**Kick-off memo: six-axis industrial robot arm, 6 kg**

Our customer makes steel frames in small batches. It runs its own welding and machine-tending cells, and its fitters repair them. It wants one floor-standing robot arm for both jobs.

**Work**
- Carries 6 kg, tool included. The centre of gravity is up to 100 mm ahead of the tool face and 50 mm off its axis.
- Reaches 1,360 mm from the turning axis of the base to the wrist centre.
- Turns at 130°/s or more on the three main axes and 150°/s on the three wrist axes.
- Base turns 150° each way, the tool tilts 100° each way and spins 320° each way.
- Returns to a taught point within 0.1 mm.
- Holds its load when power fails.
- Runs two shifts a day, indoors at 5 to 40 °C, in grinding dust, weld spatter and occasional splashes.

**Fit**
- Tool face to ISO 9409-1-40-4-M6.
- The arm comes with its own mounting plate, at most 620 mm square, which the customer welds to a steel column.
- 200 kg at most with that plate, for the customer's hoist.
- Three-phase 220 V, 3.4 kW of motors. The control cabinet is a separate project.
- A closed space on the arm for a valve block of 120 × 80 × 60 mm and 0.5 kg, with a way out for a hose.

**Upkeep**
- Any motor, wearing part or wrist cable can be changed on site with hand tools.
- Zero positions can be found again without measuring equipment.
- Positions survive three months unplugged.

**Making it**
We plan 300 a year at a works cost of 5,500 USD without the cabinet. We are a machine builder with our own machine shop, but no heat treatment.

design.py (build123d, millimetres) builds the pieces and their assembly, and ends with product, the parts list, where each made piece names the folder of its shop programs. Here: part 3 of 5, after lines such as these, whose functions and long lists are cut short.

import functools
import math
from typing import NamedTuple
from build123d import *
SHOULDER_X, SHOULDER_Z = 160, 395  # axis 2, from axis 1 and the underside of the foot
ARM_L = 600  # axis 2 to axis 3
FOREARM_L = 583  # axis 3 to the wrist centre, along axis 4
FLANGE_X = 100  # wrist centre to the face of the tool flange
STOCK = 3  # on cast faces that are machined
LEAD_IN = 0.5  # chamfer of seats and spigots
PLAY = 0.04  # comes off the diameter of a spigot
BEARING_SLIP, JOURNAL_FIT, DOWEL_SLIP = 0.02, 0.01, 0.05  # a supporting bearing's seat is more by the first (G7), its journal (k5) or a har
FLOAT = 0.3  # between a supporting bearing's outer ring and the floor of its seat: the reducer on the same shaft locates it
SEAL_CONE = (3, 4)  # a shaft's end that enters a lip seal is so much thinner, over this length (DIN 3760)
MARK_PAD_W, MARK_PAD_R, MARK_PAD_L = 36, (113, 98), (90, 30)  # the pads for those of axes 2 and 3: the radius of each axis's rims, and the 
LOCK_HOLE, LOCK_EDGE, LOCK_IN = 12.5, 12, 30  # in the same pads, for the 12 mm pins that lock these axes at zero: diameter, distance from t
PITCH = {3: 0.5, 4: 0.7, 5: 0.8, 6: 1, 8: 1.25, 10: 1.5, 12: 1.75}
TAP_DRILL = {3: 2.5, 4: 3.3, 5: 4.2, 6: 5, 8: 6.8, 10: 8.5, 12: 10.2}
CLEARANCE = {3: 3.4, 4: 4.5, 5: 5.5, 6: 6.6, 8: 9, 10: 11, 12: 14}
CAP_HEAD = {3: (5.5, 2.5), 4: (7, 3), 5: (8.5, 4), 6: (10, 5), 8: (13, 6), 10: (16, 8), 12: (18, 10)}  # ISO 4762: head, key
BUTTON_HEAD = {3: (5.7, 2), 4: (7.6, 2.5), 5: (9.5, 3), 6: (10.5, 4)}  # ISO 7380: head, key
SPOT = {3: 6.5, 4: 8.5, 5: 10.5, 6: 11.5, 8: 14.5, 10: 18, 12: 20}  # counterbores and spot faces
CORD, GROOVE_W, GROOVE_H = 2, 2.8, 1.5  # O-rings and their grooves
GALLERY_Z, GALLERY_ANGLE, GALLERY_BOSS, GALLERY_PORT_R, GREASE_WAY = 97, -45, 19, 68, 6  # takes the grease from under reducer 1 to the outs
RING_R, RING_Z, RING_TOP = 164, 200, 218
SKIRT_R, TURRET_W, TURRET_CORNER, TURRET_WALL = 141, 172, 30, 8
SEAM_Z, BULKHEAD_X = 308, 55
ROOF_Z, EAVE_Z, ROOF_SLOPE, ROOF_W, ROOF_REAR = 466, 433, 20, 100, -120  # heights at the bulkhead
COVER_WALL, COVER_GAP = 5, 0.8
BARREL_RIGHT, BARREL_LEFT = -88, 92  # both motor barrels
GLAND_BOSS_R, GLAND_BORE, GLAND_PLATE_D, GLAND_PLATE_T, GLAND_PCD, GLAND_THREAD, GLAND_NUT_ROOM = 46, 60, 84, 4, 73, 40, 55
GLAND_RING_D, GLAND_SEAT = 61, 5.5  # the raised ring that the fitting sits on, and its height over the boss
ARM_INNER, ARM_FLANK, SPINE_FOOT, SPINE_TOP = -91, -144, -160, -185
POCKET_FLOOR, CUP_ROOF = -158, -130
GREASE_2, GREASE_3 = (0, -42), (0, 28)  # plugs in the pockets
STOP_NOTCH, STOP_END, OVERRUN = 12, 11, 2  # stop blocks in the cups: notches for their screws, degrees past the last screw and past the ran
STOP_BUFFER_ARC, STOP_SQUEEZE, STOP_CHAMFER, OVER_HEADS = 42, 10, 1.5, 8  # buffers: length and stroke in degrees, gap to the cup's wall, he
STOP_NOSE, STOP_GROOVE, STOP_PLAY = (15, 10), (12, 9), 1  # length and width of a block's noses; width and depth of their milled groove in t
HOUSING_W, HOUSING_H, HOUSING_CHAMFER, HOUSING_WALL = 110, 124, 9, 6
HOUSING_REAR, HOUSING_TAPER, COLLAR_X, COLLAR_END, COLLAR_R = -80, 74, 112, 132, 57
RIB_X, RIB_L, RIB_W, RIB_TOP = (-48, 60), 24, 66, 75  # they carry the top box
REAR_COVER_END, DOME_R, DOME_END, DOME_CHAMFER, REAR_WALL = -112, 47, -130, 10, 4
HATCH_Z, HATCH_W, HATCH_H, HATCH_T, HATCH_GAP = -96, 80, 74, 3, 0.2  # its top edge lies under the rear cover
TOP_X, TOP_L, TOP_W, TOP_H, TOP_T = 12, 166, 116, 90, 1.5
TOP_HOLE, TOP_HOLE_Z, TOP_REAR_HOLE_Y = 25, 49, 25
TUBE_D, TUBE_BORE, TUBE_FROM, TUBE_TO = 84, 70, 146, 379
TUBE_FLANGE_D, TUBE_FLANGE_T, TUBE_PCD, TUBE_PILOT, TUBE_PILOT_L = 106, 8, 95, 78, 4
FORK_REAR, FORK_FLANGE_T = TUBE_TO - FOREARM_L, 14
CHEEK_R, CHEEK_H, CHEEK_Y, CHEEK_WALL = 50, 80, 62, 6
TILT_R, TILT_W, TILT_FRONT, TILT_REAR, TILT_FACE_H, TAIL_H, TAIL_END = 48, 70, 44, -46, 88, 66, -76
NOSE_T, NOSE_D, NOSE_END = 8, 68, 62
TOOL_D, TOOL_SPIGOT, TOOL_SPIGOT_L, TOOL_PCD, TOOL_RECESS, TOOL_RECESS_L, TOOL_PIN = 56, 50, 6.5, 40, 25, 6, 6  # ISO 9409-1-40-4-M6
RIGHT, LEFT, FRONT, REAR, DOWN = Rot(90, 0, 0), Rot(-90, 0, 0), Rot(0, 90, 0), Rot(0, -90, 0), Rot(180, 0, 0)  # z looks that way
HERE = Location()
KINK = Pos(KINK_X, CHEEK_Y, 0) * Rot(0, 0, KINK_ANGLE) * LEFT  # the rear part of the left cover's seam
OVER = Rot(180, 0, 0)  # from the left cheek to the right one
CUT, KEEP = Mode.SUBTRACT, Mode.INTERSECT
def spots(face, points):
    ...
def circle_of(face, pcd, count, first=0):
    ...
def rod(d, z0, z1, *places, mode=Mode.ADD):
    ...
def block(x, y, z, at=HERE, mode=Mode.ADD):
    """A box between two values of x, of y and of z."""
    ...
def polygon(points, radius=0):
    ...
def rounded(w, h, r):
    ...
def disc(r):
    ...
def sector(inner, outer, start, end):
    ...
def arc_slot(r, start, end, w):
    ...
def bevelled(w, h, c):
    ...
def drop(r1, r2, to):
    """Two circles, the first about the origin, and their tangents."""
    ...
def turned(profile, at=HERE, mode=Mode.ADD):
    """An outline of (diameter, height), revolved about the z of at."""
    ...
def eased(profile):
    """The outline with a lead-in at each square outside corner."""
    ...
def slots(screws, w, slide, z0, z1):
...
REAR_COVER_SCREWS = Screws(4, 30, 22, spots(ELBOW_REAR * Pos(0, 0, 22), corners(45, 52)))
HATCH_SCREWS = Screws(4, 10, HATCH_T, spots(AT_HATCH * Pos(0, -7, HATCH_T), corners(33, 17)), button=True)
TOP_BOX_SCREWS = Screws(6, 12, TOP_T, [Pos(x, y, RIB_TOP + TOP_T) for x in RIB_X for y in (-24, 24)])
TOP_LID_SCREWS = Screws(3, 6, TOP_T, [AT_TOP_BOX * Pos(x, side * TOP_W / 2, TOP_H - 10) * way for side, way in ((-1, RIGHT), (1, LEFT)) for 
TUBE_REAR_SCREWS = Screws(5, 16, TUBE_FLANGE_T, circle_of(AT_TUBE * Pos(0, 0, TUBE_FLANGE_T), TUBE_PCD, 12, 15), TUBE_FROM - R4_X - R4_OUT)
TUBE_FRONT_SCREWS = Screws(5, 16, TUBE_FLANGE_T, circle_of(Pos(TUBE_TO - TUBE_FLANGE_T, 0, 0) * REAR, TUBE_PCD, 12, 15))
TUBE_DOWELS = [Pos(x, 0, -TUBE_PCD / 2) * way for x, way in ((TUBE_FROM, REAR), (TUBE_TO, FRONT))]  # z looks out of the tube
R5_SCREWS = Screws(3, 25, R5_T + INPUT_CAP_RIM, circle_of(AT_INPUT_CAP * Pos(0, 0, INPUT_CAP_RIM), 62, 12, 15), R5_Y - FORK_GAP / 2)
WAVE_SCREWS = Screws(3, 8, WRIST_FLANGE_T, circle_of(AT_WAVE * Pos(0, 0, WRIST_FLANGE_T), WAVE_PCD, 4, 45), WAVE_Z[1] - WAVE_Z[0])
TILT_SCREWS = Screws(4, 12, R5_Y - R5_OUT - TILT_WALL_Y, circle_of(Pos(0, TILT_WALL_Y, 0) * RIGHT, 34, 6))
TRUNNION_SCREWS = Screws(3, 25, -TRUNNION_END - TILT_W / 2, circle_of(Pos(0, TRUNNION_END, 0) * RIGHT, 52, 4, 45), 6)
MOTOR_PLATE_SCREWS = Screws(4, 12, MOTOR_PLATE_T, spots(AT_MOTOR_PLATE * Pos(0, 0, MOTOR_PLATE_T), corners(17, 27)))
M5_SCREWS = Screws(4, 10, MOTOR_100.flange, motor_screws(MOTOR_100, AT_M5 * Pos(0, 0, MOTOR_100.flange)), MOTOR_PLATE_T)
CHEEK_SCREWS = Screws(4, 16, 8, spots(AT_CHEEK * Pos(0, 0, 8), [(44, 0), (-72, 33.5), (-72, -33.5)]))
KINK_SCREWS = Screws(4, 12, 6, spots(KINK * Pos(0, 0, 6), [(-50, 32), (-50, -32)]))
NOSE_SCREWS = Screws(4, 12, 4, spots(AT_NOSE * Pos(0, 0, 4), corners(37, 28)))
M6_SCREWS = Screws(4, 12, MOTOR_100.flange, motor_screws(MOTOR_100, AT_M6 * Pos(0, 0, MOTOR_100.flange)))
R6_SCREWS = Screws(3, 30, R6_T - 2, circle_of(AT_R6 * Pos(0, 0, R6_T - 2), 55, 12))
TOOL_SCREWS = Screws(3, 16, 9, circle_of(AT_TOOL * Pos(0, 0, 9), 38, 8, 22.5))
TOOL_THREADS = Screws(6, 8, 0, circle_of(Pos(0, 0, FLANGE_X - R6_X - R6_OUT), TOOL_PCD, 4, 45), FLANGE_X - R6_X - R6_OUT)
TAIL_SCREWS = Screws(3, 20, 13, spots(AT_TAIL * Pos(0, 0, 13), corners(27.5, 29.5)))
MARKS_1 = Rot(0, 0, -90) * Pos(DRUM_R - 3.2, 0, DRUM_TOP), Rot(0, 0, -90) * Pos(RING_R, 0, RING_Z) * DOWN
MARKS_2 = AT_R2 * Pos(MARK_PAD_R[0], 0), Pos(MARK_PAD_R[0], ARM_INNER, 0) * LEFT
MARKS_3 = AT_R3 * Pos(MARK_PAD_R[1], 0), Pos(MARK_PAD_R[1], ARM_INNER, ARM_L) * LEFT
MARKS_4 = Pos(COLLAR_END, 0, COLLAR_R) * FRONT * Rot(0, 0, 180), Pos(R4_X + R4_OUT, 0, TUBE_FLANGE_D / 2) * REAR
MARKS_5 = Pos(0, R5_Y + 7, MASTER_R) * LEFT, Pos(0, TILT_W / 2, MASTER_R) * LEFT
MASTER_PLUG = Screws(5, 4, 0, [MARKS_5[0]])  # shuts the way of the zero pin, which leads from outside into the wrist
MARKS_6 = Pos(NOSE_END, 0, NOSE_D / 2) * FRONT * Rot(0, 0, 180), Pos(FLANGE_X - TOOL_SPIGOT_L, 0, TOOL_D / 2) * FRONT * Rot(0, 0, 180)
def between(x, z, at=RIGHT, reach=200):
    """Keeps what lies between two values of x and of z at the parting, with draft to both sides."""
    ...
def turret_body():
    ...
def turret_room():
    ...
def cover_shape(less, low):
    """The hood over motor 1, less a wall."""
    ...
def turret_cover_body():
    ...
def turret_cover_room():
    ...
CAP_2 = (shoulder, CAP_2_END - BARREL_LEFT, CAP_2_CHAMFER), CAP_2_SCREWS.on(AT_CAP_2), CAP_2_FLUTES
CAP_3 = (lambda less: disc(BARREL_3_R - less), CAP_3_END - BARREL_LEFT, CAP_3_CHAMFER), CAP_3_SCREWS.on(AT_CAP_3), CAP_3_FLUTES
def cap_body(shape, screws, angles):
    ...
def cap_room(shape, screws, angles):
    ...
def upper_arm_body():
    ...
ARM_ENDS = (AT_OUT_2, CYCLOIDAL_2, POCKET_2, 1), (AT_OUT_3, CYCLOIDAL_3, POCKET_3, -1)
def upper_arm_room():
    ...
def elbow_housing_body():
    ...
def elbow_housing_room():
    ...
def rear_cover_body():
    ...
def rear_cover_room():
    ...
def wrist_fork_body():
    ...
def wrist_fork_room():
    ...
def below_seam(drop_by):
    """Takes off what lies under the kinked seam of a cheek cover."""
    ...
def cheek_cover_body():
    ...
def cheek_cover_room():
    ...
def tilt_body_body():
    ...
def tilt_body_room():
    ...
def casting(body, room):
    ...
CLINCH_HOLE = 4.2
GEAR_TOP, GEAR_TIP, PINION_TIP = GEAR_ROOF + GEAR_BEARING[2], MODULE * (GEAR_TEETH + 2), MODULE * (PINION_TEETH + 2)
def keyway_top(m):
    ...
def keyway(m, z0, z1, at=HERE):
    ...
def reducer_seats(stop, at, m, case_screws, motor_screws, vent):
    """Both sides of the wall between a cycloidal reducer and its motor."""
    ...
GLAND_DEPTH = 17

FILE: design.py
def gland_seat(at):
    rod(GLAND_PLATE_D + 1, 0, 2 * STOCK, at, mode=CUT)
    seat(at, GLAND_BORE, GLAND_DEPTH + 3, 1)
    tapped(GLAND_SCREWS.moved(at))


SEAM_END, SEAM_R = BULKHEAD_X + 2.5, 3


def cover_seat():
    extrude(RIGHT * Pos(SEAM_END - 150, SEAM_Z + SEAM_R) * rounded(300, 2 * SEAM_R, SEAM_R - 0.01), TURRET_W, both=True, mode=CUT)


def make_turret():
    with BuildPart() as p:
        casting(turret_body(), turret_room())
        under = Pos(0, 0, RING_Z) * DOWN
        skim(under)
        seat(under, ADAPTER_SPIGOT, GEAR_ROOF - RING_Z, 1)
        o_ring_groove(under, ADAPTER_SPIGOT)
        seat(Pos(0, 0, GEAR_ROOF) * DOWN, GEAR_BEARING[1] + BEARING_SLIP, GEAR_BEARING[2], 1)
        seat(Pos(0, 0, GEAR_TOP) * DOWN, SLEEVE_SEAL[1], SEAL_Z + SLEEVE_SEAL[2] - GEAR_TOP, 1)
        rod(GEAR_BEARING[0], GEAR_TOP, SEAL_BOSS_TOP + 1, mode=CUT)
        rod(DOWEL_10[0] + DOWEL_SLIP, -1, DOWEL_10[1] / 2 + 2, TURRET_DOWEL, mode=CUT)
        extrude(AT_M1 * rounded(MOTOR_750.side + 6, MOTOR_750.side + 6, 10), 2 * STOCK, mode=CUT)
        seat(AT_M1, MOTOR_750.pilot, PILOT_DEPTH, 1)
        o_ring_groove(AT_M1, MOTOR_750.pilot)
        rod(PINION_WAY, RING_Z - MOTOR_1_Z, 0, AT_M1, mode=CUT)
        cover_seat()
        reducer_seats(STOP_2, AT_R2, MOTOR_1500, R2_SCREWS, M2_SCREWS, VENT_2)
        block((0, 300), (BARREL_LEFT, 200), (RING_TOP + 30, 600), mode=CUT)
        gland_seat(AT_GLAND_1)
        clearance(TURRET_SCREWS, 2 * STOCK)
        zero_mark(MARKS_1[1])
        zero_mark(MARKS_2[0])
        lock_hole(MARKS_2[0], LOCK_IN)
        rod(GREASE_WAY, -1, OUTLET_Z - GEAR_ROOF, OUTLET_PORT, mode=CUT)
        rod(TAP_DRILL[GEAR_ROOM_PLUG.d], -OUTLET_WAY, 0, *GEAR_ROOM_PLUG.seats, mode=CUT)
        for screws in (M1_SCREWS, COVER_SCREWS, CAP_2_SCREWS, GEAR_ROOM_PLUG, CLAMP_1_SCREWS):
            tapped(screws)
    return p.part


def make_turret_cover():
    with BuildPart() as p:
        casting(turret_cover_body(), turret_cover_room())
        skim(AT_COVER * DOWN)
        skim(Pos(BULKHEAD_X - COVER_GAP, 0, SEAM_Z) * FRONT)
        clearance(COVER_SCREWS, STOCK)
    return p.part


def make_cover_sealant():  # fills the joint between the cover's front edge and the turret
    with BuildPart() as p:
        add(cover_shape(1, SEAM_Z))
        add(cover_shape(COVER_WALL, SEAM_Z - 1), mode=CUT)
        block((BULKHEAD_X - COVER_GAP, SEAM_END), (-TURRET_W, TURRET_W), (RING_TOP, 2 * ROOF_Z), mode=KEEP)
        with BuildPart(mode=CUT):
            block((0, SHOULDER_X), (-TURRET_W, TURRET_W), (RING_TOP, 2 * ROOF_Z))
            between((BULKHEAD_X, 400), (0, 600))
            cover_seat()
    return p.part


def motor_cap(shape, screws, angles):
    with BuildPart() as p:
        casting(cap_body(shape, screws, angles), cap_room(shape, screws, angles))
        skim(DOWN)
        clearance(screws, STOCK)
    return p.part


def make_shoulder_cap():
    return motor_cap(*CAP_2)


def make_elbow_cap():
    return motor_cap(*CAP_3)


BRACKET_PAD = (BRACKET_FOOT + 10, BRACKET_W + 4, 6)
ARM_HOLDING, ARM_HOLDING_L = [at * Pos(0, way * (r.pcd / 2 + 1), r.flange + OVER_HEADS) * DOWN for at, r, _, way in ARM_ENDS], 42  # holes under the conduit bolt the casting down
SHOULDER_WASHERS, ELBOW_WASHERS = ([at * Pos(0, 0, -washer[2]) for at in screws.seats] for screws, washer in ((ARM_2_SCREWS, WASHER_12), (ARM_3_SCREWS, WASHER_10)))


def make_upper_arm():
    with BuildPart() as p:
        casting(upper_arm_body(), upper_arm_room())
        block((-200, 200), (ARM_INNER, 0), (-200, ARM_L + 200), mode=CUT)
        for (at, r, _, _), stop in zip(ARM_ENDS, STOPS):
            seat(at * Pos(0, 0, BARREL_RIGHT - CUP_ROOF) * DOWN, r.output, CYCLOIDAL_OUT + CUP_ROOF - BARREL_RIGHT, 1)
            extrude(at * Pos(0, 0, stop.roof - 1) * arc_slot(stop.nose_r, *stop.groove, STOP_GROOVE[0]), STOP_GROOVE[1] + 1, mode=CUT)
            place, (d, length) = OUTPUT_DOWELS[r]
            rod(d + DOWEL_SLIP, -1, length / 2 + 1, at * place, mode=CUT)
        for screws, washer, places in ((ARM_2_SCREWS, WASHER_12, SHOULDER_WASHERS), (ARM_3_SCREWS, WASHER_10, ELBOW_WASHERS)):
            clearance(screws)
            rod(washer[1] + 1, 0, 5, *places, mode=CUT)
        rod(DRAIN_D, -ARM_HOLDING_L, 1, *ARM_HOLDING, mode=CUT)
        zero_mark(MARKS_2[1])
        zero_mark(MARKS_3[1])
        for at in (MARKS_2[1], MARKS_3[1]):
            lock_hole(at, MARK_PAD_L[1] + 1)
        rod(SPOT[6], 0, 3, *GREASE_PLUGS.seats, mode=CUT)
        extrude(AT_BRACKET * Pos(2, 0) * rounded(*BRACKET_PAD), 3, mode=CUT)
        for screws in (GREASE_PLUGS, BRACKET_SCREWS):
            tapped(screws)
    return p.part


def stop_block(stop):
    with BuildPart() as p:
        extrude(stop.outline, stop.top)
        with BuildSketch(*stop.noses):
            SlotOverall(*STOP_NOSE)
        extrude(amount=stop.tip - stop.top)
        for at in stop.screws.seats:
            block((-stop.w, stop.w), (-STOP_NOTCH / 2, STOP_NOTCH / 2), (0, stop.tip), at, CUT)
        clearance(stop.screws)
        rod(DOWEL_6[0] + DOWEL_SLIP, -1, stop.dowel_room, *[Rot(0, 0, -stop.angle) * at for at in stop.dowels], mode=CUT)
    return p.part


def make_shoulder_stop():
    return stop_block(STOP_2)


def make_elbow_stop():
    return stop_block(STOP_3)


def strip(points, t):
    """The section of a bent sheet: points run along its outside, which lies to their right; the inner radius is t."""
    with BuildSketch() as flat:
        with BuildLine():
            line = [Vector(p) for p in points]
            ways = [(b - a).normalized() for a, b in zip(line, line[1:])]
            sides = [Vector(-w.Y, w.X) for w in ways]
            inner = [p + (u + v) * (t / (1 + u.dot(v))) for p, u, v in zip(line, sides[:1] + sides, sides + sides[-1:])]
            FilletPolyline(*line, radius=2 * t)
            FilletPolyline(*inner, radius=t)
            Line(line[0], inner[0])
            Line(line[-1], inner[-1])
        make_face()
    return Sketch([f if f.normal_at().Z > 0 else -f for f in flat.faces()])


def make_conduit_bracket():
    knee = Vector(BRACKET_FOOT / 2 + 2 * BRACKET_T * math.tan(math.radians(BRACKET_BEND / 2)), BRACKET_T)
    with BuildPart() as p:
        extrude(RIGHT * strip([(TONGUE * Pos(BRACKET_TONGUE, 0, BRACKET_T)).position.rotate(Axis.X, -90), knee, (-BRACKET_FOOT / 2, BRACKET_T)], BRACKET_T), BRACKET_W / 2, both=True)
        clearance(BRACKET_SCREWS.on(AT_BRACKET))
    return p.part


def make_harness_bracket():  # takes the twist of axis 1 off the sockets, and comes out with their plate
    with BuildPart() as p:
        extrude(RIGHT * strip([(-HARNESS_TAIL, 0), (HARNESS_REACH, 0), (HARNESS_REACH, HARNESS_TONGUE)], HARNESS_T), HARNESS_W / 2, both=True)
        block((HARNESS_REACH - HARNESS_T, HARNESS_REACH), (-HARNESS_W / 2 - EAR[1], HARNESS_W / 2 + EAR[1]), (HARNESS_TONGUE - 2 * EAR[0], HARNESS_TONGUE))
        clearance(HARNESS_SCREWS.on(AT_HARNESS))
    return p.part


def make_tie_bracket():  # holds the cables at the end of a length that twists
    with BuildPart() as p:
        extrude(RIGHT * strip([(CLAMP_REACH, -CLAMP_TONGUE), (CLAMP_REACH, CLAMP_T), (-CLAMP_TAIL, CLAMP_T)], CLAMP_T), CLAMP_W / 2, both=True)
        extrude(rounded(2 * CLAMP_TAIL, CLAMP_FOOT_W, 2), CLAMP_T)
        block((CLAMP_REACH - CLAMP_T, CLAMP_REACH), (-CLAMP_W / 2 - EAR[1], CLAMP_W / 2 + EAR[1]), (-CLAMP_TONGUE, EAR[0] - CLAMP_TONGUE))
        clearance(CLAMP_SCREWS)
    return p.part


GLAND_OUTLINE = eased([(GLAND_THREAD + 0.3, 0), (GLAND_NUT_ROOM, 0), (GLAND_NUT_ROOM, -3), (GLAND_BORE - 0.2, -3), (GLAND_BORE - 0.2, 0), (GLAND_PLATE_D, 0),
                       (GLAND_PLATE_D, GLAND_PLATE_T), (GLAND_RING_D, GLAND_PLATE_T), (GLAND_RING_D, GLAND_SEAT), (GLAND_THREAD + 0.3, GLAND_SEAT)])


def make_gland_plate():
    with BuildPart() as p:
        turned(GLAND_OUTLINE)
        clearance(GLAND_SCREWS)
    return p.part


LEDGE_POCKET = (BELT_PLATE_W + 2, BELT_PLATE_TOP - BELT_PLATE_STEP + 8, 4)
AT_LEDGES = AT_BELT_PLATE * Pos(0, (BELT_PLATE_TOP + BELT_PLATE_STEP) / 2)


def make_elbow_housing():
    with BuildPart() as p:
        casting(elbow_housing_body(), elbow_housing_room())
        block((HOUSING_REAR - 30, HOUSING_REAR), (-HOUSING_W / 2 - 1, HOUSING_W / 2 + 1), (-300, 100), mode=CUT)
        skim(AT_R4)
        skim(Pos(0, 0, RIB_TOP))
        skim(AT_CAP_3)
        reducer_seats(STOP_3, AT_R3, MOTOR_750, R3_SCREWS, M3_SCREWS, VENT_3)
        rod(TAP_DRILL[R3_SCREWS.d], CYCLOIDAL_3.motor_z - R3_SCREWS.grip - STOCK, 0, *HOLDING_HOLES, mode=CUT)
        seat(AT_R4, R4_BODY, R4_X - HOUSING_ROOM_END + 1, 1)
        zero_mark(MARKS_3[0])
        lock_hole(MARKS_3[0], LOCK_IN)
        extrude(AT_LEDGES * rounded(*LEDGE_POCKET), 2 * STOCK, mode=CUT)
        rod(DOWEL_4[0], -DOWEL_4[1] / 2 - 0.5, 1, *BELT_PLATE_DOWELS, mode=CUT)
        gland_seat(AT_GLAND_2)
        for screws in (R4_SCREWS, BELT_PLATE_SCREWS, REAR_COVER_SCREWS, HATCH_SCREWS, TOP_BOX_SCREWS, CAP_3_SCREWS):
            tapped(screws)
    return p.part


REBATE_W, REBATE_TOP, REBATE_R = HATCH_W + 2 * HATCH_GAP, HATCH_Z + HATCH_H / 2 + 2.5, 4


def make_rear_cover():
    with BuildPart() as p:
        casting(rear_cover_body(), rear_cover_room())
        skim(DOWN)
        extrude(Pos(0, REBATE_TOP - HATCH_H / 2) * rounded(REBATE_W, HATCH_H, REBATE_R), HATCH_T + HATCH_GAP, mode=CUT)  # laps the hatch
        clearance(REAR_COVER_SCREWS.on(ELBOW_REAR), HOUSING_REAR - REAR_COVER_END)
    return p.part


def make_hatch():
    with BuildPart() as p:
        extrude(rounded(HATCH_W, HATCH_H, 4), HATCH_T)
        clearance(HATCH_SCREWS.on(AT_HATCH))
    return p.part


TOP_GAP, TOP_TAB_L, TOP_TAB_H, TOP_NOTCH = 0.2, 140, 18, 5
TOP_LID_W = TOP_W - 2 * (TOP_T + TOP_GAP)


def make_top_box_tray():
    with BuildPart() as p:
        extrude(Plane.YZ * strip([(-TOP_W / 2, TOP_H), (-TOP_W / 2, 0), (TOP_W / 2, 0), (TOP_W / 2, TOP_H)], TOP_T), TOP_L / 2, both=True)
        clearance(TOP_BOX_SCREWS.on(AT_TOP_BOX))
        clearance(TOP_LID_SCREWS.on(AT_TOP_BOX))
    return p.part


def make_top_box_lid():
    low = TOP_T + TOP_GAP
    with BuildPart() as p:
        extrude(RIGHT * strip([(TOP_L / 2, low), (TOP_L / 2, TOP_H), (-TOP_L / 2, TOP_H), (-TOP_L / 2, low)], TOP_T), TOP_LID_W / 2, both=True)
        chamfer(p.edges().filter_by(Axis.X).group_by(Axis.Z)[0], TOP_T)
        for side in (1, -1):  # reliefs beside the tabs
            block((-TOP_TAB_L / 2 - TOP_T, TOP_TAB_L / 2 + TOP_T), (side * (TOP_LID_W / 2 - TOP_NOTCH), side * TOP_W), (TOP_H - 5, TOP_H + 1), mode=CUT)
        tabs = [(TOP_LID_W / 2, TOP_H - TOP_TAB_H), (TOP_LID_W / 2, TOP_H), (-TOP_LID_W / 2, TOP_H), (-TOP_LID_W / 2, TOP_H - TOP_TAB_H)]
        extrude(Plane.YZ * strip(tabs, TOP_T), TOP_TAB_L / 2, both=True)
        rod(TOP_HOLE + 0.3, 0, TOP_L, Pos(0, 0, TOP_HOLE_Z) * FRONT, Pos(0, TOP_REAR_HOLE_Y, TOP_HOLE_Z) * REAR, mode=CUT)
        rod(CLINCH_HOLE, -2 * TOP_T - 1, 0, *TOP_LID_SCREWS.on(AT_TOP_BOX).seats, mode=CUT)
    return p.part


# ---------------------------------------------------------------- made pieces: axis 4, forearm and wrist
def belt_plate_outline():
    half = [(BELT_PLATE_W / 2, BELT_PLATE_TOP), (BELT_PLATE_W / 2, BELT_PLATE_STEP), (LEDGE_Y - 3, BELT_PLATE_STEP - 8), (LEDGE_Y - 3, BELT_PLATE_END)]
    return polygon([*half, *[(-x, y) for x, y in half[::-1]]], 6)


def make_belt_plate():
    motor = Screws(4, 0, 0, [AT_M4 * DOWN]).on(AT_BELT_PLATE)
    with BuildPart() as p:
        extrude(belt_plate_outline(), BELT_PLATE_T)
        seat(DOWN, SHAFT_BEARING[1] + BEARING_SLIP, BELT_PLATE_T + 1, 1)
        slots(motor, MOTOR_200.pilot + 0.2, MOTOR_4_SLIDE, -1, MOTOR_PILOT_L + 0.5)
        slots(motor, PULLEY_WAY, MOTOR_4_SLIDE, 0, BELT_PLATE_T + 1)
        slots(M4_SCREWS.on(AT_BELT_PLATE), CLEARANCE[4], MOTOR_4_SLIDE, -BELT_PLATE_T, 1)
        slots(M4_SCREWS.on(AT_BELT_PLATE), SPOT[4], MOTOR_4_SLIDE, 0, BELT_PLATE_T)
        clearance(BELT_PLATE_SCREWS.on(AT_BELT_PLATE))
        tapped(GUARD_SCREWS.on(AT_BELT_PLATE))
        rod(DOWEL_4[0] + DOWEL_SLIP, -1, DOWEL_4[1] / 2 + 0.5, *[AT_BELT_PLATE.inverse() * at for at in BELT_PLATE_DOWELS], mode=CUT)
    return p.part


FINGER_W, SADDLE_LEAD = 2 * WRIST_SOCKET[0], 4.5  # each finger of the shelf carries two connectors, and their leads on a saddle

FINGER_Y, SADDLE_W, SADDLE_T = (SHELF_SLOT + FINGER_W) / 2, WRIST_SOCKET[0] + 5, LANE_Z - SADDLE_LEAD / 2 - SHELF_Z
SMALL_EAR = (2, 1.5)


def make_shaft_guard():  # keeps the elbow's cables off the drive shaft
    foot, top, m = BELT_PLATE_X + GUARD_FOOT_T, SHELF_Z + SHELF_T, MOTOR_200
    bell, tube, low = GUARD_CONE + (GUARD_BELL - GUARD_BORE) / 2, GUARD_BORE + 2 * GUARD_WALL, m.side / 2 + GUARD_GAP - centres(BELT_4)
    with BuildPart() as p:
        turned([(0, BELT_PLATE_X), (tube, BELT_PLATE_X), (tube, GUARD_CONE - 1), (GUARD_BELL + 2 * GUARD_WALL, bell - 1), (GUARD_BELL + 2 * GUARD_WALL, GUARD_END), (0, GUARD_END)], FRONT)
        block((BELT_PLATE_X, foot), (-GUARD_FOOT_W / 2, GUARD_FOOT_W / 2), (low, top))
        fillet(p.edges().filter_by(Axis.X).group_by(Axis.Z)[-1], 6)
        extrude(RIGHT * polygon([(foot, 0), (foot + GUARD_RIB[0], 0), (foot + GUARD_RIB[0], tube / 2 - 1), (SHELF_X[1], top), (foot, top)]), GUARD_RIB[1] / 2, both=True)
        block((SHELF_X[0] + SADDLE_L, SHELF_X[1]), (-FINGER_Y - FINGER_W / 2, FINGER_Y + FINGER_W / 2), (SHELF_Z, top))
        block((SHELF_X[0], BELT_PLATE_X - BELT_PLATE_T), (-SHELF_SLOT / 2, SHELF_SLOT / 2), (SHELF_Z, top), mode=CUT)  # for the ties, and the key of the pulley's set screw
        for at in spots(Pos(SHELF_X[0], 0, SHELF_Z), [(0, FINGER_Y), (0, -FINGER_Y)]):
            block((0, SADDLE_L), (-SADDLE_W / 2, SADDLE_W / 2), (0, SADDLE_T), at)
            block((0, SMALL_EAR[0]), (-SADDLE_W / 2 - SMALL_EAR[1], SADDLE_W / 2 + SMALL_EAR[1]), (0, SADDLE_T), at)
        turned([(0, BELT_PLATE_X), (GUARD_BORE, BELT_PLATE_X), (GUARD_BORE, GUARD_CONE), (GUARD_BELL, bell), (GUARD_BELL, GUARD_END - LEAD_IN), (GUARD_BELL + 2 * LEAD_IN, GUARD_END), (0, GUARD_END)], FRONT, CUT)
        block((BELT_PLATE_X, BELT_PLATE_X + round(BRAKE_END * m.length) + GUARD_GAP), (-m.side, m.side), (low - m.side, low), mode=CUT)
        rod(m.side + GUARD_GAP, 0, m.length + GUARD_GAP, AT_M4, mode=CUT)
        clearance(GUARD_SCREWS)
    return p.part


SHAFT_L, SHAFT_SHOULDER = R4_X + R4_IN - SHAFT_END, R4_X + R4_IN - BELT_PLATE_X + FLOAT
SHAFT_FLAT = SHAFT_L - 21, SHAFT_L - 13
SHAFT_JOURNAL, SHAFT_SEAT, BUSH_FLOOR = SHAFT_BEARING[0] + JOURNAL_FIT, SHAFT_BEARING[0] - PLAY / 2, SHAFT_L - LINER_BEARING[2]
SHAFT_OUTLINE = eased([(SHAFT_BORE, 0), (R4_IN_D, 0), (R4_IN_D, -3), (SHAFT_CUP_D, -3), (SHAFT_CUP_D, SHAFT_SCREWS.grip), (SHAFT_D, SHAFT_SCREWS.grip), (SHAFT_D, SHAFT_SHOULDER),
                       (SHAFT_JOURNAL, SHAFT_SHOULDER), (SHAFT_JOURNAL, SHAFT_FLAT[0] - 1), (SHAFT_SEAT, SHAFT_FLAT[0]), (SHAFT_SEAT, SHAFT_L),
                       (LINER_BEARING[1], SHAFT_L), (LINER_BEARING[1], BUSH_FLOOR), (SHAFT_BORE, BUSH_FLOOR)])


def make_drive_shaft():
    with BuildPart() as p:
        turned(SHAFT_OUTLINE)
        block((SHAFT_BEARING[0] / 2 - FLAT, SHAFT_D), (-SHAFT_D, SHAFT_D), SHAFT_FLAT, mode=CUT)
        clearance(SHAFT_SCREWS.on(AT_SHAFT))
    return p.part


COLLAR_L = COLLAR_END - R4_X - R4_T
COLLAR_OUTLINE = eased([(R4_BODY + 0.2, 0), (2 * COLLAR_R, 0), (2 * COLLAR_R, COLLAR_L), (R4_BODY + 0.2, COLLAR_L)])


def make_collar_ring():  # clamps the flange of reducer 4 and sinks its screws
    with BuildPart() as p:
        turned(COLLAR_OUTLINE)
        clearance(R4_SCREWS.on(AT_COLLAR), COLLAR_L)
        zero_mark(AT_COLLAR.inverse() * MARKS_4[0])
    return p.part


HUB_L, HUB_LIP_D, HUB_RELIEF, HUB_ROOM = TUBE_FROM - R4_X - R4_OUT, 84, 1.5, 68
HUB_OUTLINE = eased([(HOLDER_D, HUB_RELIEF), (R4_SHAFT + 2, HUB_RELIEF), (R4_SHAFT + 2, 0), (R4_OUT_D, 0), (R4_OUT_D, -3), (HUB_LIP_D, -3), (HUB_LIP_D, 0), (TUBE_FLANGE_D, 0), (TUBE_FLANGE_D, HUB_L),
                     (TUBE_PILOT, HUB_L), (TUBE_PILOT, HUB_L - TUBE_PILOT_L - 0.5), (HUB_ROOM, HUB_L - TUBE_PILOT_L - 0.5), (HUB_ROOM, HUB_SCREWS.grip), (HOLDER_D, HUB_SCREWS.grip)])
LINER_BORE, HOLDER_TOP = LINER_D - 2 * LINER_WALL, HUB_SCREWS.grip + HOLDER_SCREWS.grip
LINER_END, LINER_TOP = SHAFT_END - 1 - R4_X - R4_OUT, HOLDER_TOP - HOLDER_MOUTH
HOLDER_END = LINER_TOP - LINER_SEAT
HOLDER_OUTLINE = eased([(LINER_BORE, HOLDER_TOP), (LINER_BORE, LINER_TOP), (LINER_D, LINER_TOP), (LINER_D, HOLDER_END), (HOLDER_D - PLAY / 2, HOLDER_END), (HOLDER_D - PLAY / 2, HUB_SCREWS.grip),
                        (HOLDER_FLANGE_D, HUB_SCREWS.grip), (HOLDER_FLANGE_D, HOLDER_TOP)])
LINER_GROUND = ([(LINER_JOURNAL - 0.4, LINER_END), (LINER_JOURNAL, LINER_END + 0.8), (LINER_JOURNAL, LINER_END + LINER_JOURNAL_L), (LINER_D, LINER_END + LINER_JOURNAL_L + 1)],
                [(LINER_D, HOLDER_END - 3), (LINER_SPIGOT, HOLDER_END - 2), (LINER_SPIGOT, LINER_TOP)])


def make_forearm_hub():
    with BuildPart() as p:
        turned(HUB_OUTLINE)
        clearance(HUB_SCREWS.on(AT_HUB))
        tapped(TUBE_REAR_SCREWS.on(AT_HUB))
        tapped(HOLDER_SCREWS.on(AT_HUB))
        rod(DOWEL_4[0] + DOWEL_SLIP, -1, HUB_L + 1, AT_HUB.inverse() * TUBE_DOWELS[0], mode=CUT)
        zero_mark(AT_HUB.inverse() * MARKS_4[1])
    return p.part


def make_liner_holder():  # reaches into the hollow shaft of reducer 4
    with BuildPart() as p:
        turned(HOLDER_OUTLINE)
        clearance(HOLDER_SCREWS.on(AT_HUB))
    return p.part


def make_liner_tube():  # keeps the wrist's cables off the drive shaft
    with BuildPart() as p:
        turned([(LINER_BORE, LINER_END), *LINER_GROUND[0], *LINER_GROUND[1], (LINER_BORE, LINER_TOP)])
    return p.part


TUBE_L = TUBE_TO - TUBE_FROM
TUBE_END = [(TUBE_BORE, -TUBE_PILOT_L), (TUBE_PILOT - PLAY, -TUBE_PILOT_L), (TUBE_PILOT - PLAY, 0), (TUBE_FLANGE_D, 0), (TUBE_FLANGE_D, TUBE_FLANGE_T), (TUBE_D, TUBE_FLANGE_T)]
TUBE_OUTLINE = eased([*TUBE_END, *[(d, TUBE_L - z) for d, z in TUBE_END[::-1]]])


def make_forearm_tube():
    with BuildPart() as p:
        turned(TUBE_OUTLINE)
        clearance(TUBE_REAR_SCREWS.on(AT_TUBE))
        clearance(TUBE_FRONT_SCREWS.on(AT_TUBE))
        rod(DOWEL_4[0], -DOWEL_4[1] / 2 - 0.5, 1, *[AT_TUBE.inverse() * at for at in TUBE_DOWELS], mode=CUT)
    return p.part


FORK_FACE, FORK_DOWEL = Pos(FORK_REAR, 0, 0) * REAR, Pos(-FOREARM_L, 0, 0) * TUBE_DOWELS[1]
KINK_L = 62
MOTOR_PLATE_POCKET, GUIDE_POCKET = (MOTOR_PLATE_L + 4 * SLIDE, MOTOR_PLATE_H + 2, 4), (GUIDE_FOOT[0] + 2, GUIDE_FOOT[1] + 2, 4)


def make_wrist_fork():
    with BuildPart() as p:
        casting(wrist_fork_body(), wrist_fork_room())
        skim(FORK_FACE)
        seat(FORK_FACE, TUBE_PILOT, TUBE_PILOT_L + 0.5, 1)
        for side in (HERE, OVER):
            skim(side * AT_CHEEK)
            block((-KINK_L, 30), (-100, 100), (0, 60), side * KINK, CUT)
            tapped(CHEEK_SCREWS.moved(side))
            tapped(KINK_SCREWS.moved(side))
        rod(DOWEL_4[0] + DOWEL_SLIP, -1, DOWEL_4[1] / 2 + 1, FORK_DOWEL, mode=CUT)
        rod(R5_D + 1, R5_Y, R5_Y + 8, LEFT, mode=CUT)
        seat(AT_R5 * DOWN, R5_WAY, R5_Y, 1)
        rod(MASTER_D, -R5_Y, 1, MARKS_5[0], mode=CUT)
        seat(Pos(0, -CHEEK_Y, 0) * RIGHT, TILT_BEARING[1] + BEARING_SLIP, CHEEK_Y - R5_Y + FLOAT, 1)
        rod(TILT_SHOULDER, 0, R5_Y, RIGHT, mode=CUT)
        extrude(AT_MOTOR_PLATE * rounded(*MOTOR_PLATE_POCKET), 2 * STOCK, mode=CUT)
        extrude(AT_COIL * AT_GUIDE_FOOT * rounded(*GUIDE_POCKET), STOCK, mode=CUT)
        for screws in (TUBE_FRONT_SCREWS.on(Pos(FOREARM_L, 0, 0)), R5_SCREWS, MASTER_PLUG, MOTOR_PLATE_SCREWS, CLAMP_5_SCREWS, GUIDE_SCREWS):
            tapped(screws)
    return p.part


AT_BELT_WAY, AT_MOTOR_WAY, AT_HUB_WAY = Pos(0, 0, BELT_WAY_Y - CHEEK_Y), Pos(-centres(BELT_5), 0, MOTOR_WAY_Y - CHEEK_Y), Pos(0, 0, HUB_WAY_Y - CHEEK_Y)


def belt_way(less=0):
    return drop(*[r - less for r in BELT_WAY_R], (-centres(BELT_5), 0))


def make_cheek_cover():
    with BuildPart() as p:
        casting(cheek_cover_body(), cheek_cover_room())
        below_seam(0)
        with BuildSketch(mode=Mode.PRIVATE) as motor_way:
            SlotOverall(MOTOR_WAY_D + SLIDE, MOTOR_WAY_D)
        for at, way_outline in ((AT_BELT_WAY, belt_way()), (AT_MOTOR_WAY, motor_way.sketch), (AT_HUB_WAY, disc(HUB_WAY_D / 2))):
            extrude(at * way_outline, at.position.Z, (0, 0, -1), mode=CUT)
        clearance(CHEEK_SCREWS.on(AT_CHEEK), 20)
        clearance(KINK_SCREWS.on(AT_CHEEK), 20)
    return p.part


def make_motor_plate():
    with BuildPart() as p:
        extrude(rounded(MOTOR_PLATE_L, MOTOR_PLATE_H, 3), MOTOR_PLATE_T)
        rod(MOTOR_100.pilot + 0.3, -1, MOTOR_PLATE_T + 1, mode=CUT)
        tapped(M5_SCREWS.on(AT_MOTOR_PLATE))
        slots(MOTOR_PLATE_SCREWS.on(AT_MOTOR_PLATE), CLEARANCE[4], SLIDE, -MOTOR_PLATE_T - 1, 1)
    return p.part


# The wrist shaft runs in two bearings, one in the reducer's output and one in the input cap; heights from the wave generator's back.
WAVE_Y, WRIST_JOURNAL = R5_Y - WAVE_Z[0], WRIST_BEARING[0] + JOURNAL_FIT
WRIST_SEATS = R5_Y - R5_OUT + BEARING_LIP[1] + FLOAT - WAVE_Y, R5_Y + R5_T + INPUT_CAP_T - BEARING_LIP[1] - WRIST_BEARING[2] - WAVE_Y
WRIST_TOP, WRIST_FLAT = WRIST_SHAFT_END - WAVE_Y, 6
WRIST_OUTLINE = eased([(0, WRIST_SEATS[0]), (WRIST_JOURNAL, WRIST_SEATS[0]), (WRIST_JOURNAL, WRIST_SEATS[0] + WRIST_BEARING[2]), (WRIST_SHAFT_D, WRIST_SEATS[0] + WRIST_BEARING[2]), (WRIST_SHAFT_D, -4),
                       (WAVE_BORE - PLAY / 2, -4), (WAVE_BORE - PLAY / 2, 0), (WRIST_FLANGE_D, 0), (WRIST_FLANGE_D, WRIST_FLANGE_T), (WRIST_SHAFT_D, WRIST_FLANGE_T), (WRIST_SHAFT_D, WRIST_SEATS[1]),
                       (WRIST_JOURNAL, WRIST_SEATS[1]), (WRIST_JOURNAL, WRIST_SEATS[1] + WRIST_BEARING[2]), (WRIST_BEARING[0] - PLAY / 2, WRIST_SEATS[1] + WRIST_BEARING[2] + 1), (WRIST_BEARING[0] - PLAY / 2, WRIST_TOP), (0, WRIST_TOP)])


def make_wrist_shaft():
    with BuildPart() as p:
        turned(WRIST_OUTLINE)
        block((WRIST_BEARING[0] / 2 - FLAT, WRIST_SHAFT_D), (-WRIST_SHAFT_D, WRIST_SHAFT_D), (WRIST_TOP - WRIST_FLAT, WRIST_TOP + 1), mode=CUT)
        clearance(WAVE_SCREWS.on(AT_WAVE))
    return p.part


CAP_FLOOR = INPUT_CAP_T - BEARING_LIP[1]
CAP_SPIGOT, CAP_SEAT = CAP_FLOOR - WRIST_BEARING[2], WRIST_BEARING[1] + BEARING_SLIP
INPUT_CAP_OUTLINE = eased([(BEARING_LIP[0], INPUT_CAP_T), (BEARING_LIP[0], CAP_FLOOR), (CAP_SEAT, CAP_FLOOR), (CAP_SEAT, CAP_SPIGOT), (R5_OUT_D - PLAY / 2, CAP_SPIGOT), (R5_OUT_D - PLAY / 2, 0),
                           (R5_D, 0), (R5_D, INPUT_CAP_RIM), (INPUT_CAP_BOSS, INPUT_CAP_RIM), (INPUT_CAP_BOSS, INPUT_CAP_T)])


def make_input_cap():  # closes reducer 5 and takes the belt's pull
    with BuildPart() as p:
        turned(INPUT_CAP_OUTLINE)
        clearance(R5_SCREWS.on(AT_INPUT_CAP))
    return p.part


TILT_LEFT, TILT_SPOT = Pos(0, TILT_W / 2, 0) * LEFT, TRUNNION_SPIGOT - 1


def make_tilt_body():
    with BuildPart() as p:
        casting(tilt_body_body(), tilt_body_room())
        for face in (TILT_LEFT, AT_TRUNNION, AT_NOSE, AT_TAIL):
            skim(face)
        seat(TILT_LEFT, R5_OUT_D, TILT_W / 2 - R5_Y + R5_OUT, 1)
        seat(AT_TRUNNION, TRUNNION_SPIGOT, 8, 1)
        rod(TILT_SPOT, 0, TILT_WALL_Y, LEFT, mode=CUT)
        seat(AT_NOSE, NOSE_SPIGOT, NOSE_SPIGOT_L + 1, 1)
        clearance(TILT_SCREWS)
        rod(MASTER_D, -MASTER_L, 1, MARKS_5[1], mode=CUT)
        for screws in (TRUNNION_SCREWS, NOSE_SCREWS, TAIL_SCREWS):
            tapped(screws)
    return p.part


TRUNNION_L, TRUNNION_JOURNAL = -TRUNNION_END - TILT_W / 2, TILT_BEARING[0] + JOURNAL_FIT
TRUNNION_OUTLINE = eased([(TRUNNION_BORE, -5), (TRUNNION_SPIGOT - PLAY, -5), (TRUNNION_SPIGOT - PLAY, 0), (TRUNNION_JOURNAL, 0), (TRUNNION_JOURNAL, TRUNNION_L - 2),
                          (TILT_BEARING[0] + 4, TRUNNION_L - 2), (TILT_BEARING[0] + 4, TRUNNION_L), (TRUNNION_BORE, TRUNNION_L)])


def make_trunnion():
    with BuildPart() as p:
        turned(TRUNNION_OUTLINE)
        clearance(TRUNNION_SCREWS.on(AT_TRUNNION))
        tapped(SPOOL_SCREWS.on(AT_TRUNNION))
    return p.part


COIL_Z = SPOOL_FLANGE_T, SPOOL_FLANGE_T + COIL_H
EAR_Z = COIL_Z[0] - SMALL_EAR[1], COIL_Z[1] + SMALL_EAR[1]


def make_cable_drum():  # its flange lies level with the heads of the trunnion's screws
    bore, snail = SPOOL_R - SPOOL_WALL, (SNAIL_R - SPOOL_WALL, SNAIL_R)
    with BuildPart() as p:
        with BuildSketch():
            Circle(bore)
            with Locations((SPOOL_WINDOW_X, 0)):
                Rectangle(2 * bore, 2 * bore, align=(Align.MIN, Align.CENTER), mode=KEEP)
        window = extrude(amount=SPOOL_FLANGE_T, mode=Mode.PRIVATE)
        rod(2 * SPOOL_FLANGE_R, 0, SPOOL_FLANGE_T)
        add(window, mode=CUT)
        extrude(Pos(0, 0, COIL_Z[0]) * sector(bore, SPOOL_R, -180, 180 - SPOOL_OPEN), COIL_H)
        extrude(AT_SNAIL * Pos(0, 0, COIL_Z[0]) * sector(*snail, SNAIL_END, 180), COIL_H)
        extrude(AT_SNAIL * Pos(0, 0, EAR_Z[0]) * sector(*snail, SNAIL_END - 5, SNAIL_END + 5), EAR_Z[1] - EAR_Z[0])
        rod(SPOT[TRUNNION_SCREWS.d], -1, SPOOL_FLANGE_T, *TRUNNION_SCREWS.on(AT_COIL).seats, mode=CUT)
        clearance(SPOOL_SCREWS.on(AT_COIL), SPOOL_FLANGE_T - SPOOL_SCREWS.grip)
    return p.part


def make_cable_guide():  # a smooth cup that takes up the coil's slack and keeps it off the castings
    floor, roof, (x, y, foot) = COIL_Z[0] - GUIDE_FLOOR, COIL_Z[1] + GUIDE_PLAY, GUIDE_FOOT_AT
    cup, top = lambda more: drop(GUIDE_R + more, GUIDE_REAR_R + more, (-GUIDE_L, 0)), roof + GUIDE_WALL
    with BuildPart() as p:
        extrude(Pos(0, 0, floor) * cup(GUIDE_WALL), top - floor)
        block((-MOUTH_L, 0), (-MOUTH_W - GUIDE_WALL, GUIDE_WALL), (floor, top), AT_MOUTH)
        block((x, x + GUIDE_NECK[0]), (y - GUIDE_FOOT[1] / 2, y + GUIDE_FOOT[1] / 2), (COIL_Z[0] - GUIDE_NECK[1], COIL_Z[0]))
        extrude(AT_GUIDE_FOOT * rounded(*GUIDE_FOOT, GUIDE_POCKET[2]), COIL_Z[0] - foot)
        extrude(Pos(0, 0, COIL_Z[0]) * cup(0), roof - COIL_Z[0], mode=CUT)
        block((-MOUTH_L, 0), (-MOUTH_W, 0), (COIL_Z[0], roof), AT_MOUTH, CUT)
        block((-MOUTH_TONGUE, -MOUTH_L), (0, SPOOL_WALL), COIL_Z, AT_MOUTH)
        block((-MOUTH_TONGUE, SMALL_EAR[0] - MOUTH_TONGUE), (0, SPOOL_WALL), EAR_Z, AT_MOUTH)
        rod(2 * (SPOOL_FLANGE_R + GUIDE_RUN), floor, COIL_Z[0], mode=CUT)
        rod(2 * SPOOL_R + COIL_D, roof, top, mode=CUT)
        clearance(GUIDE_SCREWS.on(AT_COIL), COIL_Z[0] - foot - GUIDE_SCREWS.grip)
    return p.part


NOSE_WAY, NOSE_CORNER = R6_PILOT + 4, 3


def make_nose_plate():
    with BuildPart() as p:
        extrude(rounded(TILT_FACE_H, TILT_W, NOSE_CORNER), NOSE_T)
        rod(NOSE_D, NOSE_T, NOSE_END - TILT_FRONT)
        rod(NOSE_SPIGOT - PLAY, -NOSE_SPIGOT_L, 0)
        seat(Pos(0, 0, NOSE_END - TILT_FRONT), R6_D, NOSE_END - R6_X, 1)
        seat(Pos(0, 0, -NOSE_SPIGOT_L) * DOWN, MOTOR_100.pilot, PILOT_DEPTH, 1)
        rod(NOSE_WAY, -NOSE_SPIGOT_L, NOSE_END - TILT_FRONT, mode=CUT)
        clearance(NOSE_SCREWS.on(AT_NOSE), NOSE_T)
        seat(AT_NOSE.inverse() * AT_R6, NOSE_SEAL[1], SEAL_DEPTH, 1)
        zero_mark(AT_NOSE.inverse() * MARKS_6[0])
        tapped(M6_SCREWS.on(AT_NOSE))
        tapped(R6_SCREWS.on(AT_NOSE))
    return p.part


TAIL_L, TAIL_CORNER = TILT_REAR - TAIL_END, 3
TAIL_POCKET_Y = (TILT_WALL_Y - TILT_W / 2 + 4) / 2


def make_tail_cap():
    with BuildPart() as p:
        extrude(rounded(TAIL_H, TILT_W, TAIL_CORNER), TAIL_L)
        extrude(RIGHT * bevelled(TAIL_H, 2 * TAIL_L, TAIL_BEVEL), TILT_W, both=True, mode=KEEP)
        extrude(Pos(0, TAIL_POCKET_Y) * rounded(*TAIL_POCKET[:2], 5), TAIL_POCKET[2], mode=CUT)
        clearance(TAIL_SCREWS.on(AT_TAIL), TAIL_L)
    return p.part


TOOL_L = FLANGE_X - R6_X - R6_OUT
TOOL_OUTLINE = eased([(0, -3), (R6_PILOT - PLAY, -3), (R6_PILOT - PLAY, 0), (TOOL_D, 0), (TOOL_D, TOOL_L - TOOL_SPIGOT_L), (TOOL_SPIGOT - 0.02, TOOL_L - TOOL_SPIGOT_L), (TOOL_SPIGOT - 0.02, TOOL_L),
                      (TOOL_RECESS, TOOL_L), (TOOL_RECESS, TOOL_L - TOOL_RECESS_L), (0, TOOL_L - TOOL_RECESS_L)])
TOOL_PIN_AT = Pos(TOOL_PCD / 2, 0, TOOL_L)


def make_tool_flange():
    with BuildPart() as p:
        turned(TOOL_OUTLINE)
        clearance(TOOL_SCREWS.on(AT_TOOL), TOOL_L)
        tapped(TOOL_THREADS)
        rod(TOOL_PIN, -TOOL_L - 1, 1, TOOL_PIN_AT, mode=CUT)
        zero_mark(AT_TOOL.inverse() * MARKS_6[1])
    return p.part


# ---------------------------------------------------------------- bought: fasteners, bearings and seals
RUN = 0.1  # on the diameter, between the parts of a bought unit


def hexagon(across, z0, z1, mode=Mode.ADD):
    with BuildSketch(mode=Mode.PRIVATE) as flat:
        RegularPolygon(across / 2, 6, major_radius=False)
    extrude(Pos(0, 0, z0) * flat.sketch, z1 - z0, mode=mode)


@functools.cache
def make_screw(d, length, button):
    shank = [(0, -length), (d - PITCH[d], -length), (d, PITCH[d] / 2 - length), (d, 0)]
    (head, key), high = (BUTTON_HEAD[d], 0.55 * d) if button else (CAP_HEAD[d], d)
    with BuildPart() as p:
        turned([*shank, (head, 0), *([(head, 0.2 * high), (0.82 * head, 0.68 * high), (0.5 * head, high)] if button else [(head, 0.9 * high), (head - 0.2 * d, high)]), (0, high)])
        hexagon(key, 0.42 * high, high + 1, CUT)
    return p.part


@functools.cache
def make_set_screw(d, length):
    with BuildPart() as p:
        turned([(0, -length), (0.7 * d, -length), (d, 0.15 * d - length), (d, 0), (0, 0)])
        hexagon(d / 2, -0.4 * length, 1, CUT)
    return p.part


@functools.cache
def make_ring(bore, d, h):
    with BuildPart() as p:
        turned([(bore, 0), (d, 0), (d, h), (bore, h)])
    return p.part


def make_dowel(d, length):
    with BuildPart() as p:
        turned(eased([(0, 0), (d, 0), (d, length), (0, length)]))
    return p.part


def make_nut(d, across, high):
    with BuildPart() as p:
        hexagon(across, 0, high)
        rod(d, 0, high, mode=CUT)
    return p.part


def make_clinch_nut():
    with BuildPart() as p:
        turned([(3, -0.9), (CLINCH_HOLE, -0.9), (CLINCH_HOLE, 0), (6.3, 0), (6.3, 1.5), (3, 1.5)])
    return p.part


IN_GROOVE = Pos(0, 0, -GROOVE_H / 2)


def make_o_ring(bore):
    with BuildPart() as p:
        Torus((bore + CORD) / 2, CORD / 2)
    return p.part

def make_bearing_ring(size, inner):
    bore, d, w = size
    split = bore + 0.36 * (d - bore) + RUN * (not inner)
    race = [(split, 0), (split, 0.3 * w - RUN / 2 * (not inner)), (split + 0.3 * (d - bore), 0.3 * w - RUN / 2 * (not inner))]
    half = [(bore if inner else d, 0.3), (bore + 0.6 if inner else d - 0.6, 0), *race]
    with BuildPart() as p:
        turned([*half, *[(a, w - z) for a, z in half[::-1]]])
    return p.part


def make_lip_seal(size):
    """The air side lies on z = 0."""
    bore, d, w = size
    ring = [(0.93, 0), (1, 0.1), (1, 0.9), (0.93, 1), (0.72, 1), (0.72, 0.28)]
    lip = [(0.3, 0.28), (0.36, 0.6), (0.36, 0.95), (0.23, 0.95), (0, 0.72), (0.2, 0.28), (0.22, 0)]
    with BuildPart() as p:
        turned([*[(bore + a * (d - bore), b * w) for a, b in ring], *[(bore + 2 * a * w, b * w) for a, b in lip]])
    return p.part


# ---------------------------------------------------------------- bought: motors
STATOR_END, BRAKE_END, PLUG_AT = 0.62, 0.82, (0.5, 0.91)  # shares of a motor's length


def motor_section(m, notched):
    with BuildSketch() as flat:
        Rectangle(m.side, m.side)
        Circle(m.pcd / 2 + m.screw + 1, mode=KEEP)
        if notched:
            with PolarLocations(m.pcd / 2 + 10, 4, 45):
                SlotCenterToCenter(22, CAP_HEAD[m.screw][0] + (2 if m.key else 0.6), mode=CUT)
    return flat.sketch


def motor_socket(m, share):
    """A keyed socket with its plug."""
    w = 0.7 * m.plug
    block((m.side / 2 - 3, m.side / 2 + m.plug), (-w, w), (share * m.length - w, share * m.length + w))
    block((m.side / 2, m.side / 2 + m.plug), (w, w + 1), (share * m.length - 1, share * m.length + 1))


@functools.cache
def make_stator(m):
    with BuildPart() as p:
        extrude(motor_section(m, False), m.flange)
        extrude(motor_section(m, True), round(STATOR_END * m.length))
        rod(m.pilot - PLAY, -MOTOR_PILOT_L, 0)
        motor_socket(m, PLUG_AT[0])
        rod(m.shaft + RUN, -MOTOR_PILOT_L, m.length, mode=CUT)
        rod(0.5 * m.side + 1, 2 * m.flange - RUN / 2, 0.55 * m.length + RUN / 2, mode=CUT)
        rod(CLEARANCE[m.screw], -1, m.flange + 0.5, *motor_screws(m, HERE), mode=CUT)
    return p.part


@functools.cache
def make_brake(m):
    with BuildPart() as p:
        extrude(Pos(0, 0, round(STATOR_END * m.length)) * motor_section(m, True), round(BRAKE_END * m.length) - round(STATOR_END * m.length))
        rod(m.shaft + RUN, 0, m.length, mode=CUT)
    return p.part


@functools.cache
def make_encoder(m):
    with BuildPart() as p:
        turned([(0, round(BRAKE_END * m.length)), (m.side - 2, round(BRAKE_END * m.length)), (m.side - 2, m.length - 3), (m.side - 8, m.length), (0, m.length)])
        motor_socket(m, PLUG_AT[1])
        rod(m.shaft + RUN, 0, PLUG_AT[1] * m.length + 1, mode=CUT)
    return p.part


def shaft_end(m):
    """The tapped hole for a draw screw."""
    return Screws(6 if m.key else 3, 14 if m.key else 8, 0, [Pos(0, 0, -m.shaft_l) * DOWN])


@functools.cache
def make_rotor(m):
    with BuildPart() as p:
        turned(eased([(0, -m.shaft_l), (m.shaft, -m.shaft_l), (m.shaft, 2 * m.flange), (0.5 * m.side, 2 * m.flange), (0.5 * m.side, 0.55 * m.length),
                      (m.shaft, 0.55 * m.length), (m.shaft, PLUG_AT[1] * m.length), (0, PLUG_AT[1] * m.length)]))
        if m.key:
            block((0, keyway_top(m) - 0.3), (-m.key / 2 + 0.01, m.key / 2 - 0.01), (2 - m.shaft_l, -12))
        else:
            block((m.shaft / 2 - FLAT, m.shaft), (-m.shaft, m.shaft), (-m.shaft_l, -MOTOR_PILOT_L - 1), mode=CUT)
        tapped(shaft_end(m))
    return p.part


# ---------------------------------------------------------------- bought: reducers
def face_groove(at, bore):
    turned([(bore - 0.4, 1), (bore - 0.4, -GROOVE_H), (bore - 0.4 + 2 * GROOVE_W, -GROOVE_H), (bore - 0.4 + 2 * GROOVE_W, 1)], at, CUT)


R1_O_RING, R1_RACE, R1_IN_Z = 150, (153, 22, 38), 30


def make_reducer_1_carrier():
    d, (waist, low, high) = R1_CARRIER - PLAY, R1_RACE
    with BuildPart() as p:
        turned(eased([(R1_BORE, 0), (d, 0), (d, low), (waist, low), (waist, high), (d, high), (d, R1_L), (R1_IN_D + RUN, R1_L), (R1_IN_D + RUN, R1_IN_Z), (R1_BORE, R1_IN_Z)]))
        face_groove(DOWN, R1_O_RING)
        clearance(R1_BASE_SCREWS._replace(grip=R1_L).on(AT_R1))
        rod(CAP_HEAD[10][0] + 1, 0, R1_L, *R1_BASE_SCREWS.on(AT_R1).seats, mode=CUT)
        rod(GREASE_WAY, -1, R1_L + 1, AT_R1.inverse() * GALLERY_PORT, mode=CUT)
    return p.part


def make_reducer_1_case():
    d, bore, (waist, low, high), (under, over) = R1_BODY - PLAY, R1_CARRIER - PLAY + RUN, R1_RACE, R1_FLANGE
    with BuildPart() as p:
        turned([(bore, 6), (d, 6), (d, under), (R1_D, under), (R1_D, over), (d, over), (d, R1_L - 2), (d - 2, R1_L - 1), (bore, R1_L - 1),
                (bore, high - RUN / 2), (waist + RUN, high - RUN / 2), (waist + RUN, low + RUN / 2), (bore, low + RUN / 2)])
        clearance(R1_CASE_SCREWS.on(AT_R1))
    return p.part


def make_reducer_1_input():
    top = R1_IN_TOP - R1_Z
    with BuildPart() as p:
        turned(eased([(R1_BORE, R1_IN_Z + RUN / 2), (R1_IN_D, R1_IN_Z + RUN / 2), (R1_IN_D, top), (R1_PILOT, top), (R1_PILOT, top - 3.5), (R1_BORE, top - 3.5)]))
        tapped(GEAR_SCREWS.on(AT_R1))
    return p.part


def grease_port(r):
    return Pos(*(GREASE_2 if r is CYCLOIDAL_2 else GREASE_3), CYCLOIDAL_OUT)


def output_holes(r):
    return Screws(r.screw, 17, 0, spots(Pos(0, 0, CYCLOIDAL_OUT), output_screws(r)))


def make_cycloidal_case(stop):
    r = stop.reducer
    d, bore, waist, top = r.pilot - PLAY, r.output - PLAY + RUN, r.output - 12 + RUN, CYCLOIDAL_OUT - 6
    with BuildPart() as p:
        turned([(bore, -r.flange), (d - 2, -r.flange), (d, 1 - r.flange), (d, 0), (r.d, 0), (r.d, r.flange), (d, r.flange), (d, top), (bore, top),
                (bore, r.flange - RUN / 2), (waist, r.flange - RUN / 2), (waist, RUN / 2), (bore, RUN / 2)])
        rod(CLEARANCE[6], -1, r.flange + 1, *circle_of(HERE, r.pcd, r.count), mode=CUT)
        rod(CASE_PIN_HOLE, -1, r.flange + 1, *stop.dowels, mode=CUT)
    return p.part


def make_cycloidal_output(r):
    d, bore, (place, dowel) = r.output - PLAY, CYCLOIDAL_IN_D + RUN, OUTPUT_DOWELS[r]
    with BuildPart() as p:
        turned(eased([(bore, 1 - r.flange), (d, 1 - r.flange), (d, 0), (r.output - 12, 0), (r.output - 12, r.flange), (d, r.flange), (d, CYCLOIDAL_OUT), (bore, CYCLOIDAL_OUT)]))
        face_groove(Pos(0, 0, CYCLOIDAL_OUT), OUTPUT_O_RING)
        face_groove(grease_port(r), PORT_O_RING)
        tapped(output_holes(r))
        rod(GREASE_WAY, -CYCLOIDAL_OUT - r.flange, 1, grease_port(r), mode=CUT)
        rod(dowel[0], -dowel[1] / 2, 1, place, mode=CUT)
    return p.part


def make_input_gear(m, d, start, grip):
    """The input of a reducer, in its motor's frame."""
    end = -m.shaft_l
    with BuildPart() as p:
        turned(eased([(m.shaft + 0.02, start), (d - SEAL_CONE[0], start), (d, start - SEAL_CONE[1]), (d, end - grip), (CLEARANCE[shaft_end(m).d], end - grip), (CLEARANCE[shaft_end(m).d], end), (m.shaft + 0.02, end)]))
        if m.key:
            keyway(m, end, 0)
        else:
            block((m.shaft / 2 - FLAT + 0.02, m.shaft / 2 + 1), (-m.shaft / 2, m.shaft / 2), (end, start - 1))
    return p.part


def make_reducer_4_case():
    d, bore, out = R4_BODY - PLAY, R4_SHAFT + RUN, R4_OUT_D - PLAY + RUN
    with BuildPart() as p:
        turned([(bore, -R4_DEPTH), (d - 1, -R4_DEPTH), (d, 0.5 - R4_DEPTH), (d, 0), (R4_D, 0), (R4_D, R4_T), (d, R4_T), (d, R4_OUT - 4), (out, R4_OUT - 4),
                (out, R4_T + RUN / 2), (out + 6, R4_T + RUN / 2), (out + 6, -RUN / 2), (bore, -RUN / 2)])
        clearance(R4_SCREWS.on(AT_R4))
    return p.part


def make_reducer_4_output():
    d = R4_OUT_D - PLAY
    with BuildPart() as p:
        turned(eased([(R4_SHAFT + RUN, 0), (d + 6, 0), (d + 6, R4_T), (d, R4_T), (d, R4_OUT), (R4_SHAFT + RUN, R4_OUT)]))
        tapped(HUB_SCREWS.on(AT_R4))
    return p.part
